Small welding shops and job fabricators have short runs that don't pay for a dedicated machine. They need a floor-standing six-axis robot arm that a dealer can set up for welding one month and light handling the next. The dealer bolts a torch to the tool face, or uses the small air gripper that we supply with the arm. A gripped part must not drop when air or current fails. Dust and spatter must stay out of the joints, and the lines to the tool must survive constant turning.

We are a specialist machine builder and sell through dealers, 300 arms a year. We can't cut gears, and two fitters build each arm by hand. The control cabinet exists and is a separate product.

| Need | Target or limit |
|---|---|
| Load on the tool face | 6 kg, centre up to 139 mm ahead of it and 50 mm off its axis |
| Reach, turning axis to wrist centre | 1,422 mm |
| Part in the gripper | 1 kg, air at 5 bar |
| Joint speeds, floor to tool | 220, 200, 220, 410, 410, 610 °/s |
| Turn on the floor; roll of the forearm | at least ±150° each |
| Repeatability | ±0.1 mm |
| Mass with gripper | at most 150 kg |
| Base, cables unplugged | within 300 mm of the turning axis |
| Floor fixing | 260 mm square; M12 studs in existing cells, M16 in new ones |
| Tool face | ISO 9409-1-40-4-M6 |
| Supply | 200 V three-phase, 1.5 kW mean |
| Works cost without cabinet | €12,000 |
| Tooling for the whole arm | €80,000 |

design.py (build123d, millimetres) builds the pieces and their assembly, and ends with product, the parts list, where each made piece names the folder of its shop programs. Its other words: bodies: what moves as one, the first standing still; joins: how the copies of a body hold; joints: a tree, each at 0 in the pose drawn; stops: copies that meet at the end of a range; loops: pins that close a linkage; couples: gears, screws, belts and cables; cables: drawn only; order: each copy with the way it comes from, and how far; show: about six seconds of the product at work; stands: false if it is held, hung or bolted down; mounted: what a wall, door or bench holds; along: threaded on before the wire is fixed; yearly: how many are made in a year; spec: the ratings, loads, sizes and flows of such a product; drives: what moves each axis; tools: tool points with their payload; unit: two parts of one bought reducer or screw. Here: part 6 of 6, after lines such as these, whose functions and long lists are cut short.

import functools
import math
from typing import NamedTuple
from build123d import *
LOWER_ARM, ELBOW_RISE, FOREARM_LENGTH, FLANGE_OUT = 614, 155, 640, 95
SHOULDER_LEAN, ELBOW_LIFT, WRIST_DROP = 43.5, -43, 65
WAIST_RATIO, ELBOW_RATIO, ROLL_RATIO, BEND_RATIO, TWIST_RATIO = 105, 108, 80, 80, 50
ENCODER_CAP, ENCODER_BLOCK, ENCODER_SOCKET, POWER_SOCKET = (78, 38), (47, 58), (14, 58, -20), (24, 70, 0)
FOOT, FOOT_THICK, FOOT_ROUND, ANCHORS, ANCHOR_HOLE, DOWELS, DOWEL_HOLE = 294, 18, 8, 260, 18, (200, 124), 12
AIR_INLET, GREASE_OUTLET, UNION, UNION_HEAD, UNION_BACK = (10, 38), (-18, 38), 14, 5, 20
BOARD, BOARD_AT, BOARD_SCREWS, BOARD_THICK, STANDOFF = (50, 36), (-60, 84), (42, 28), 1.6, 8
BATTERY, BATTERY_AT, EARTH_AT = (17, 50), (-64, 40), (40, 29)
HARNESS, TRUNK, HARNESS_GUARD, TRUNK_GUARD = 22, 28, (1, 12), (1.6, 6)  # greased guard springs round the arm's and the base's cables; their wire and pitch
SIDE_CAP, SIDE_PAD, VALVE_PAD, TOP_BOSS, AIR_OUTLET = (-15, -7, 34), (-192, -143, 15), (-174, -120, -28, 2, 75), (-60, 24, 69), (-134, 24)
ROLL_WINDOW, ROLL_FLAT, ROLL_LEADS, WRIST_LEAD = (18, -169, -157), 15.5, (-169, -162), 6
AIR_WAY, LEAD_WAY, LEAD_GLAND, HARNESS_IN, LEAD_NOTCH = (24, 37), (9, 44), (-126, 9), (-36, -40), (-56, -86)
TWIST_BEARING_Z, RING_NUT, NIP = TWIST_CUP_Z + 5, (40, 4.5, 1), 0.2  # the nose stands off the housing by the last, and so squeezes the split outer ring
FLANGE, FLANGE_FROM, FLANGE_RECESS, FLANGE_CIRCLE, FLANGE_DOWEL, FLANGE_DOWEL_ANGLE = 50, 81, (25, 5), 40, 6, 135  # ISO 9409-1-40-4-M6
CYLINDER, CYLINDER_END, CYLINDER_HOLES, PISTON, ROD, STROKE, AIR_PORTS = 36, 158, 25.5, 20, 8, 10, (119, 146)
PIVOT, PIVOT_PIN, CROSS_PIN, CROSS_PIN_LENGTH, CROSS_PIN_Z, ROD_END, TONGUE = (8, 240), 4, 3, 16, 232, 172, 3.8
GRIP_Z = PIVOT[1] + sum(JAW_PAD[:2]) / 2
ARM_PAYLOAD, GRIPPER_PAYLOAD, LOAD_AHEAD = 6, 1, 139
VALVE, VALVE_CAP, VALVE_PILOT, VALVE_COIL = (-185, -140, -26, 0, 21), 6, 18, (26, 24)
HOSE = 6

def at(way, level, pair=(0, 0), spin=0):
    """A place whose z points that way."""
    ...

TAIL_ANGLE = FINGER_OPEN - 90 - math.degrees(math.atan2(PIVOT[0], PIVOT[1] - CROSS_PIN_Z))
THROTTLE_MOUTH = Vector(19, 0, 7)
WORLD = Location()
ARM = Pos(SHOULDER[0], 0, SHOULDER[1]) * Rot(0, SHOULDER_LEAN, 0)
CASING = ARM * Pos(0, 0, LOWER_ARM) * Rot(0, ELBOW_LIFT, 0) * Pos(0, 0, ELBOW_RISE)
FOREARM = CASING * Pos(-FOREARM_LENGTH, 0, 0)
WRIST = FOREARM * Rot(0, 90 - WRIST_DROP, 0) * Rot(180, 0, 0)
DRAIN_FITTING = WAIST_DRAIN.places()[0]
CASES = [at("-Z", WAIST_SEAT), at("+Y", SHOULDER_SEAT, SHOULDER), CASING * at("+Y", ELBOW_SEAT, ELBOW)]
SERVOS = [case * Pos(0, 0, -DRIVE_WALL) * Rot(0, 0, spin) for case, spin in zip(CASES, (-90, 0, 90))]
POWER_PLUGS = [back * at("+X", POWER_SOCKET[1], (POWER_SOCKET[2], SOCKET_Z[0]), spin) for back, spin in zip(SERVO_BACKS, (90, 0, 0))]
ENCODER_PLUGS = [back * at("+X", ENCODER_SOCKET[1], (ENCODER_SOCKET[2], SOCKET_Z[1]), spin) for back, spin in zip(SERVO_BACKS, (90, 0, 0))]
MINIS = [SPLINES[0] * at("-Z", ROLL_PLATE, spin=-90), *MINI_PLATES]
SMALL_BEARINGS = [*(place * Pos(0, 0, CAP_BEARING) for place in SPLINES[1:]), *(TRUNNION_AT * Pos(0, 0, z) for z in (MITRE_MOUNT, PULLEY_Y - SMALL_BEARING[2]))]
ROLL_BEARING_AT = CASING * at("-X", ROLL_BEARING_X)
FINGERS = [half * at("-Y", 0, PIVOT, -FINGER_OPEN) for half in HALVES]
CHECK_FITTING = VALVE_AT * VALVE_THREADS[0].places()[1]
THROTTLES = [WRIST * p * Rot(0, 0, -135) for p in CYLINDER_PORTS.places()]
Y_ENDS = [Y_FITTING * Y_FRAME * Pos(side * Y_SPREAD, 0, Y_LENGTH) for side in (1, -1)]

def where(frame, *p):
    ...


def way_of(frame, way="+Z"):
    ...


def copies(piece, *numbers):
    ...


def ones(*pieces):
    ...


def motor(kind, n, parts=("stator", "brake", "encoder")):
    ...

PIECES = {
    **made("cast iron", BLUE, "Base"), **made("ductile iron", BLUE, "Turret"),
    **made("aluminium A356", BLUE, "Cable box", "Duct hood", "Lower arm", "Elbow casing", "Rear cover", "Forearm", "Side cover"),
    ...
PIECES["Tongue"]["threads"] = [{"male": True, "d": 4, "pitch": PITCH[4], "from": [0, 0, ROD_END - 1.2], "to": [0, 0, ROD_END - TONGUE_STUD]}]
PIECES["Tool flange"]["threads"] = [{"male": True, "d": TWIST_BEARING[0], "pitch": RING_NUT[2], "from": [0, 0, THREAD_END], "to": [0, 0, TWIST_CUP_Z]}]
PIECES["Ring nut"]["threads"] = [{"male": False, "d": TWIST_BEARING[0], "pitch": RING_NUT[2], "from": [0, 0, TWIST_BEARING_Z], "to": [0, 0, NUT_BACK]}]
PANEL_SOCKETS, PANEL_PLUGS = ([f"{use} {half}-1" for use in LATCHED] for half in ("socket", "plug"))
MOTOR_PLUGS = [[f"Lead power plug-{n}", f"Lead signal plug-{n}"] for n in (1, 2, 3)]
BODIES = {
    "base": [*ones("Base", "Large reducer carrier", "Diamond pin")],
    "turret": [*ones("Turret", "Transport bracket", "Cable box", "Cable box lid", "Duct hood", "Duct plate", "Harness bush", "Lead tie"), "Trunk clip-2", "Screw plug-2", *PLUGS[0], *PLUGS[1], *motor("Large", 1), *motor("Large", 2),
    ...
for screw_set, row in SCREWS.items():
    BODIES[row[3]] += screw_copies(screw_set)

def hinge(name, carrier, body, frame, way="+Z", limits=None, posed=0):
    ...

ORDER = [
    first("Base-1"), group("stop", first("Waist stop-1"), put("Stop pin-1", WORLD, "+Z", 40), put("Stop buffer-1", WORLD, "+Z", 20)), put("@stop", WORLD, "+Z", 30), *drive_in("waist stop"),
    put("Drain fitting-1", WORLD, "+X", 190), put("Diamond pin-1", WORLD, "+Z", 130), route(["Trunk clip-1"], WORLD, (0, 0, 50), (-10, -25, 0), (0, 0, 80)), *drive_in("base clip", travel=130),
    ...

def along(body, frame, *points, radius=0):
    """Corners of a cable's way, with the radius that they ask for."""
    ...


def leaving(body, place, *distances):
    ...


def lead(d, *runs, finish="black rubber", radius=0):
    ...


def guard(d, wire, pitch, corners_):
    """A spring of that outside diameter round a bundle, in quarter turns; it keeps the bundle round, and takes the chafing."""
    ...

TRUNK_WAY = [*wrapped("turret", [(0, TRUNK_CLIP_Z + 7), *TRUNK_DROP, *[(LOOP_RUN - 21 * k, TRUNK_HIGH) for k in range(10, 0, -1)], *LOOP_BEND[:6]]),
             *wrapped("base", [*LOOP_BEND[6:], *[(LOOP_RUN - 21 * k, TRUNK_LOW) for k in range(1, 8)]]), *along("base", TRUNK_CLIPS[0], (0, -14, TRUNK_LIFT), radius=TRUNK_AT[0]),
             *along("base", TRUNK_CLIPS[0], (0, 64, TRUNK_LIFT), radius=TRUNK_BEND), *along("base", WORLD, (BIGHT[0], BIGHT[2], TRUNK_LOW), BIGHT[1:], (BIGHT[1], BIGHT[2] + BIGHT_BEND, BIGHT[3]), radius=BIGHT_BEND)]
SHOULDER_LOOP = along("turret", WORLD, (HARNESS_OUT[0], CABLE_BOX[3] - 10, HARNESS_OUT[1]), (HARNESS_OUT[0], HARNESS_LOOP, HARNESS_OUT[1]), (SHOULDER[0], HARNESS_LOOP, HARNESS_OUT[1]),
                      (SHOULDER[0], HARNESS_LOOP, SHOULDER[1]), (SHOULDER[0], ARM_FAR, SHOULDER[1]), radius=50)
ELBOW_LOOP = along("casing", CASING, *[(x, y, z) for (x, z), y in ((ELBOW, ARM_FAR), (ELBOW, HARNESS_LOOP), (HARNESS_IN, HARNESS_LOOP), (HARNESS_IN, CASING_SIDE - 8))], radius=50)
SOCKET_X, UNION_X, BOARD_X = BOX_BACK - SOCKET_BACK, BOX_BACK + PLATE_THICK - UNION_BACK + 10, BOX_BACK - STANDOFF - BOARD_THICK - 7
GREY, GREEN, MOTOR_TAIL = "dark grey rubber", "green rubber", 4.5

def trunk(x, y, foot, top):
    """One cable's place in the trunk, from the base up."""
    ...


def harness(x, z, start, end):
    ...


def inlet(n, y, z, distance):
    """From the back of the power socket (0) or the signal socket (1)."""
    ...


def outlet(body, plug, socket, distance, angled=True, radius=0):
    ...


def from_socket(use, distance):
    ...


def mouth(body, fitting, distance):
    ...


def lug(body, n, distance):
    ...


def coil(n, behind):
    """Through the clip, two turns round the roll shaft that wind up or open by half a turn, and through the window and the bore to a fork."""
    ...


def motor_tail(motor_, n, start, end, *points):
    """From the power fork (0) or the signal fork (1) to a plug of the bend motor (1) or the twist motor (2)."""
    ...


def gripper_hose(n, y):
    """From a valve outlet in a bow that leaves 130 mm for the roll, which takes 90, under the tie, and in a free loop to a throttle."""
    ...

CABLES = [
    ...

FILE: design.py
    lead(3, inlet(0, -19, -3, 9), along("base", WORLD, (203, 28, 67), (179, 7, 67)), trunk(10.6, -0.4, 2, 13), along("turret", WORLD, (125, 6, 223), (122, 72, 218)),  # the lower arm's earth
         harness(8.2, -2, 3, 0)[:5], along("lower arm", ARM, (-7, 125, 56), (-24, 122, 104), (-12, 112, 120)), lug("lower arm", 1, 18)[::-1], finish=GREEN),
    lead(7, from_socket("Elbow power", 8), along("casing", CASING, (-76, -32, -54), (-104, -32, -55), (-139, -24, -54), (-133, -56, -92), (-78.5, -56, -84), (-79, -60, -170), (-66, -110, -243)),
         outlet("casing", POWER_PLUGS[2], POWER_SOCKET, 18)[::-1]),
    lead(5, from_socket("Elbow signal", 8), along("casing", CASING, (-14, 12, -36), (-19, 7, -36), (-59, -28, -48), (-137, -31, -49), (-123, -55, -84), (-71.5, -56, -77), (-71.5, -60, -145), (-69, -84, -172), (-60, -150, -232)),
         outlet("casing", ENCODER_PLUGS[2], ENCODER_SOCKET, 40)[::-1], finish=GREY),
    lead(WRIST_LEAD, from_socket("Wrist power", 8), along("casing", CASING, (-51, -19, -51)), coil(0, 15)),
    lead(WRIST_LEAD, from_socket("Wrist signal", 8), along("casing", CASING, (-27, 12, -50), (-81, -8, -48)), coil(1, 15), finish=GREY),
    lead(4, from_socket("Valve", 8), along("casing", CASING, (-18, -23, -13), (-36, -23, 12), (-62, -4, 41), (-86, -3, 43), (-100, 9, 44), (LEAD_GLAND[0], *LEAD_WAY), (*LEAD_GLAND, 113), (-106, -10, 113), (-106, -10, VALVE_PAD[4] + VALVE_COIL[1]))),
    lead(4, leaving("base", at("-X", BOARD_X, (BOARD_AT[0] + 12, BOARD_AT[1])), 0, 16), inlet(1, -16, 0, 10)[::-1], finish=GREY),
    lead(3, lug("base", 0, 8), along("base", WORLD, (218, 72, 41)), inlet(0, 17, -14, 12)[::-1], finish=GREEN),
    lead(HOSE, mouth("base", DRAIN_FITTING, 19), along("base", WORLD, (108, 10, 98), (122, 62, 96), (160, 62, 56)), leaving("base", at("-X", UNION_X, GREASE_OUTLET), 70, 0), finish="white plastic"),  # the waist's old grease; its loop lets the plate come out
    motor_tail(1, 0, 22, 24, (297, 24, 0)),
    motor_tail(1, 1, 21, 30, (304, 30, 2)),
    motor_tail(2, 0, 22, 16, (275, -13, -29), (195, -26, -29)),
    motor_tail(2, 1, 22, 16, (275, -13, 28), (195, -26, 29)),
    lead(3, along("base", WORLD, (222, -85, BATTERY_AT[1]), (210, -85, BATTERY_AT[1]), (210, BOARD_AT[0] - 12, BOARD_AT[1]), (BOARD_X, BOARD_AT[0] - 12, BOARD_AT[1])), finish="red rubber"),
    lead(HOSE, leaving("casing", Y_ENDS[0], -8, 18), along("casing", CASING, (-28, 18, 140), (14, 4, 118), (16, -22, 82), (-30, -50, 58), (-110, -66, 54), (-155, -82, 70)), mouth("casing", CHECK_FITTING, 20)[::-1], radius=90),
    gripper_hose(0, 2), gripper_hose(1, 9),
    guard(TRUNK, *TRUNK_GUARD, TRUNK_WAY), guard(HARNESS, *HARNESS_GUARD, SHOULDER_LOOP), guard(HARNESS, *HARNESS_GUARD, ELBOW_LOOP),
]


product = {
    "name": "Six-axis industrial robot, 6 kg, with air gripper",
    "yearly": 300,
    "pieces": PIECES,
    "bodies": BODIES,
    "joins": [*([f"Input seal-{n}", housing, "press"] for n, housing in ((1, "Turret-1"), (2, "Turret-1"), (3, "Elbow casing-1"))), ["Roll seal-1", "Elbow casing-1", "press"], ["Flange seal-1", "Wrist nose-1", "press"],
              *([*pair, "press"] for pair in (("Cap seal-1", "Bearing cap-1"), ("Cap seal-2", "Bearing cap-2"), ("Shaft seal-1", "Roll motor plate-1"), ("Trunnion seal-1", "Trunnion-1"))),
              ["Stop pin-1", "Waist stop-1", "press"], ["Stop buffer-1", "Stop pin-1", "press"], ["Tool dowel-1", "Tool adapter-1", "press"], ["Cylinder dowel-1", "Tool adapter-1", "press"],
              *([f"Diamond pin-{n}", f"{link}-1", "press"] for n, link in enumerate(("Base", "Lower arm", "Lower arm", "Turret"), 1)), ["Link dowel-1", "Roll shaft-1", "press"], ["Link dowel-2", "Turret-1", "press"],
              ["Cross pin-1", "Tongue-1", "press"], *([f"Pivot pin-{n}", f"Gripper cheek-{k}", "press"] for n in (1, 2) for k in (1, 2)), *([f"Jaw pad-{n}", f"Finger-{n}", "glue"] for n in (1, 2)),
              ["Bend bearing outer ring-1", "Wrist housing-1", "press"], ["Bend bearing inner ring-2", "Trunnion-1", "press"],
              ["Twist bearing inner ring-1", "Tool flange-1", "press"], ["Tail bearing outer ring-1", "Wrist housing-1", "press"], ["Tail bearing outer ring-2", "Tool flange-1", "press"],
              *([f"Shaft bearing outer ring-{n}", seat, "press"] for n, seat in enumerate(("Bearing cap-1", "Bearing cap-2", "Trunnion-1"), 1)), ["Window bush-1", "Roll shaft-1", "glue"],
              ["Blank tail-1", "Y fitting-1", "press"],  # the socket's collet grips it
              *([*pair, "snap"] for pair in zip(PANEL_PLUGS, PANEL_SOCKETS)), *([plug, f"Wrist motor encoder-{n}", "snap"] for n, plugs in enumerate(MOTOR_PLUGS, 1) for plug in plugs),
              ["Battery-1", "Battery clip-1", "clamp"], ["Jaw spring-1", "Tongue-1", "press"], ["Cable tie-1", "Side cover-1", "tie"]],
    "joints": [hinge("waist", "base", "turret", CASES[0], "-Z", (-170, 170)),
               hinge("shoulder", "turret", "lower arm", CASES[1], "-Z", (-90, 155), -SHOULDER_LEAN),
               hinge("elbow", "lower arm", "casing", CASES[2], "+Z", (-85, 160), ELBOW_LIFT),
               hinge("roll", "casing", "forearm", ROLL_BEARING_AT, "+Z", (-180, 180)),  # the gripper's hoses are bowed for it
               hinge("bend", "forearm", "wrist", FOREARM, "+Y", (-45, 225), 90 - WRIST_DROP),
               hinge("twist", "wrist", "flange", WRIST * Pos(0, 0, TWIST_BEARING_Z), "+Z", (-360, 360)),
               hinge("waist rotor", "turret", "waist rotor", SERVOS[0], "-Z"), hinge("shoulder rotor", "turret", "shoulder rotor", SERVOS[1], "-Z"), hinge("elbow rotor", "casing", "elbow rotor", SERVOS[2]),
               hinge("roll rotor", "casing", "roll rotor", MINIS[0]), hinge("bend shaft", "forearm", "bend shaft", SMALL_BEARINGS[0], "-Z"), hinge("bend rotor", "forearm", "bend rotor", MINIS[1], "-Z"),
               hinge("twist shaft", "wrist", "twist shaft", SMALL_BEARINGS[1], "-Z"), hinge("cross shaft", "wrist", "cross shaft", SMALL_BEARINGS[2]), hinge("twist rotor", "forearm", "twist rotor", MINIS[2]),
               {"name": "grip", "type": "slide", "on": "flange", "moves": "piston", "at": where(WRIST, 0, 0, CYLINDER_END), "axis": way_of(WRIST, "-Z"), "range": [0, STROKE]},
               hinge("rear finger", "flange", "rear finger", FINGERS[0]), hinge("front finger", "flange", "front finger", FINGERS[1])],
    "stops": [{"joint": "grip", "at": end, "between": ones("Piston rod", "Gripper cylinder")} for end in (0, STROKE)],
    "loops": [{"between": [body, "piston"], "type": "slot", "at": where(WRIST, 0, 0, CROSS_PIN_Z), "axis": way_of(WRIST, "+Y"), "along": way_of(place * Rot(0, 0, TAIL_ANGLE), "+X")} for body, place in zip(("rear finger", "front finger"), FINGERS)],

    "couples": [{"follows": "waist rotor", "drive": "waist", "ratio": -WAIST_RATIO, "between": ones("Large reducer input gear", "Large reducer carrier"), "unit": True},
                {"follows": "shoulder rotor", "drive": "shoulder", "ratio": WAIST_RATIO, "between": ["Large reducer input gear-2", "Large reducer carrier-2"], "unit": True},
                {"follows": "elbow rotor", "drive": "elbow", "ratio": -ELBOW_RATIO, "between": ones("Elbow reducer input gear", "Elbow reducer carrier"), "unit": True},
                {"follows": "roll rotor", "drive": "roll", "ratio": -ROLL_RATIO, "between": ones("Wave generator 80", "Flexspline 80"), "unit": True},
                {"follows": "bend shaft", "drive": "bend", "ratio": -BEND_RATIO, "between": ["Wave generator 80-2", "Flexspline 80-2"], "unit": True},
                {"follows": "bend rotor", "drive": "bend shaft", "between": ["Pulley-1", "Pulley-2"], "belt": "Bend belt-1"},
                {"follows": "twist shaft", "drive": "twist", "ratio": -TWIST_RATIO, "between": ones("Wave generator 50", "Flexspline 50"), "unit": True},
                {"follows": "cross shaft", "drive": "twist shaft", "ratio": -1, "between": ["Mitre gear-1", "Mitre gear-2"]},
                {"follows": "twist rotor", "drive": "cross shaft", "between": ["Pulley-3", "Pulley-4"], "belt": "Twist belt-1"}],  # pulley and rotor also turn once with the bend, which the controller makes up
    "drives": [{"joint": "waist", "by": motor("Large", 1, ("stator", "rotor")), "rated": 412, "peak": 1029, "speed": 220, "brake": True},
               {"joint": "shoulder", "by": motor("Large", 2, ("stator", "rotor")), "rated": 412, "peak": 1029, "speed": 200, "brake": True},
               {"joint": "elbow", "by": motor("Elbow", 1, ("stator", "rotor")), "rated": 245, "peak": 612, "speed": 220, "brake": True},
               {"joint": "roll", "by": motor("Wrist", 1, ("stator", "rotor")), "rated": 19, "peak": 43, "speed": 410, "brake": True},
               {"joint": "bend", "by": motor("Wrist", 2, ("stator", "rotor")), "rated": 18, "peak": 43, "speed": 410, "brake": True},
               {"joint": "twist", "by": motor("Wrist", 3, ("stator", "rotor")), "rated": 11, "peak": 33, "speed": 610, "brake": True, "with": "bend"},
               {"joint": "grip", "by": ones("Gripper cylinder", "Piston rod"), "rated": 130, "peak": 155, "speed": 100}],
    "tools": [{"on": "Tool flange-1", "at": where(WRIST, 0, 0, FLANGE_OUT + LOAD_AHEAD), "payload_kg": ARM_PAYLOAD}, {"on": "Gripper block-1", "at": where(WRIST, 0, 0, GRIP_Z), "payload_kg": GRIPPER_PAYLOAD}],
    "cables": CABLES,
    "order": ORDER,
    "show": [{"move": {"waist": -40, "shoulder": 85, "elbow": 45, "bend": 17}, "seconds": 1.3}, {"move": {"grip": STROKE}, "seconds": 0.3},
             {"move": {"shoulder": 50, "elbow": 50, "waist": 20, "roll": 90, "bend": 100, "twist": 120}, "seconds": 1.3},
             {"move": {"waist": 135, "shoulder": 80, "elbow": 45, "roll": 0, "bend": 12, "twist": -90}, "seconds": 1.5}, {"move": {"grip": 0}, "seconds": 0.3},
             {"move": {"waist": 0, "shoulder": 0, "elbow": 0, "bend": 0, "twist": 0}, "seconds": 1.5}],
    "stands": False,
    "mounted": ["Base-1", *copies("Anchor stud", 1, 2, 3, 4)],
    "spec": {"grams": 130000 + 2500,  # the arm's 130 kg, with gripper, valve and transport bracket
             "volts": 200, "watts": 1500, "mates": [["Tool flange-1", f"PCD {FLANGE_CIRCLE}"], ["Base-1", f"holes {ANCHORS}"]],
             "flows": [{"of": "air", "bar": 5, "in": where(throttle, THROTTLE_MOUTH.X - 7, 0, THROTTLE_MOUTH.Z), "out": where(WRIST, -5.5, 0, z), "bore": 1.5} for throttle, z in zip(THROTTLES, AIR_PORTS)]},
}
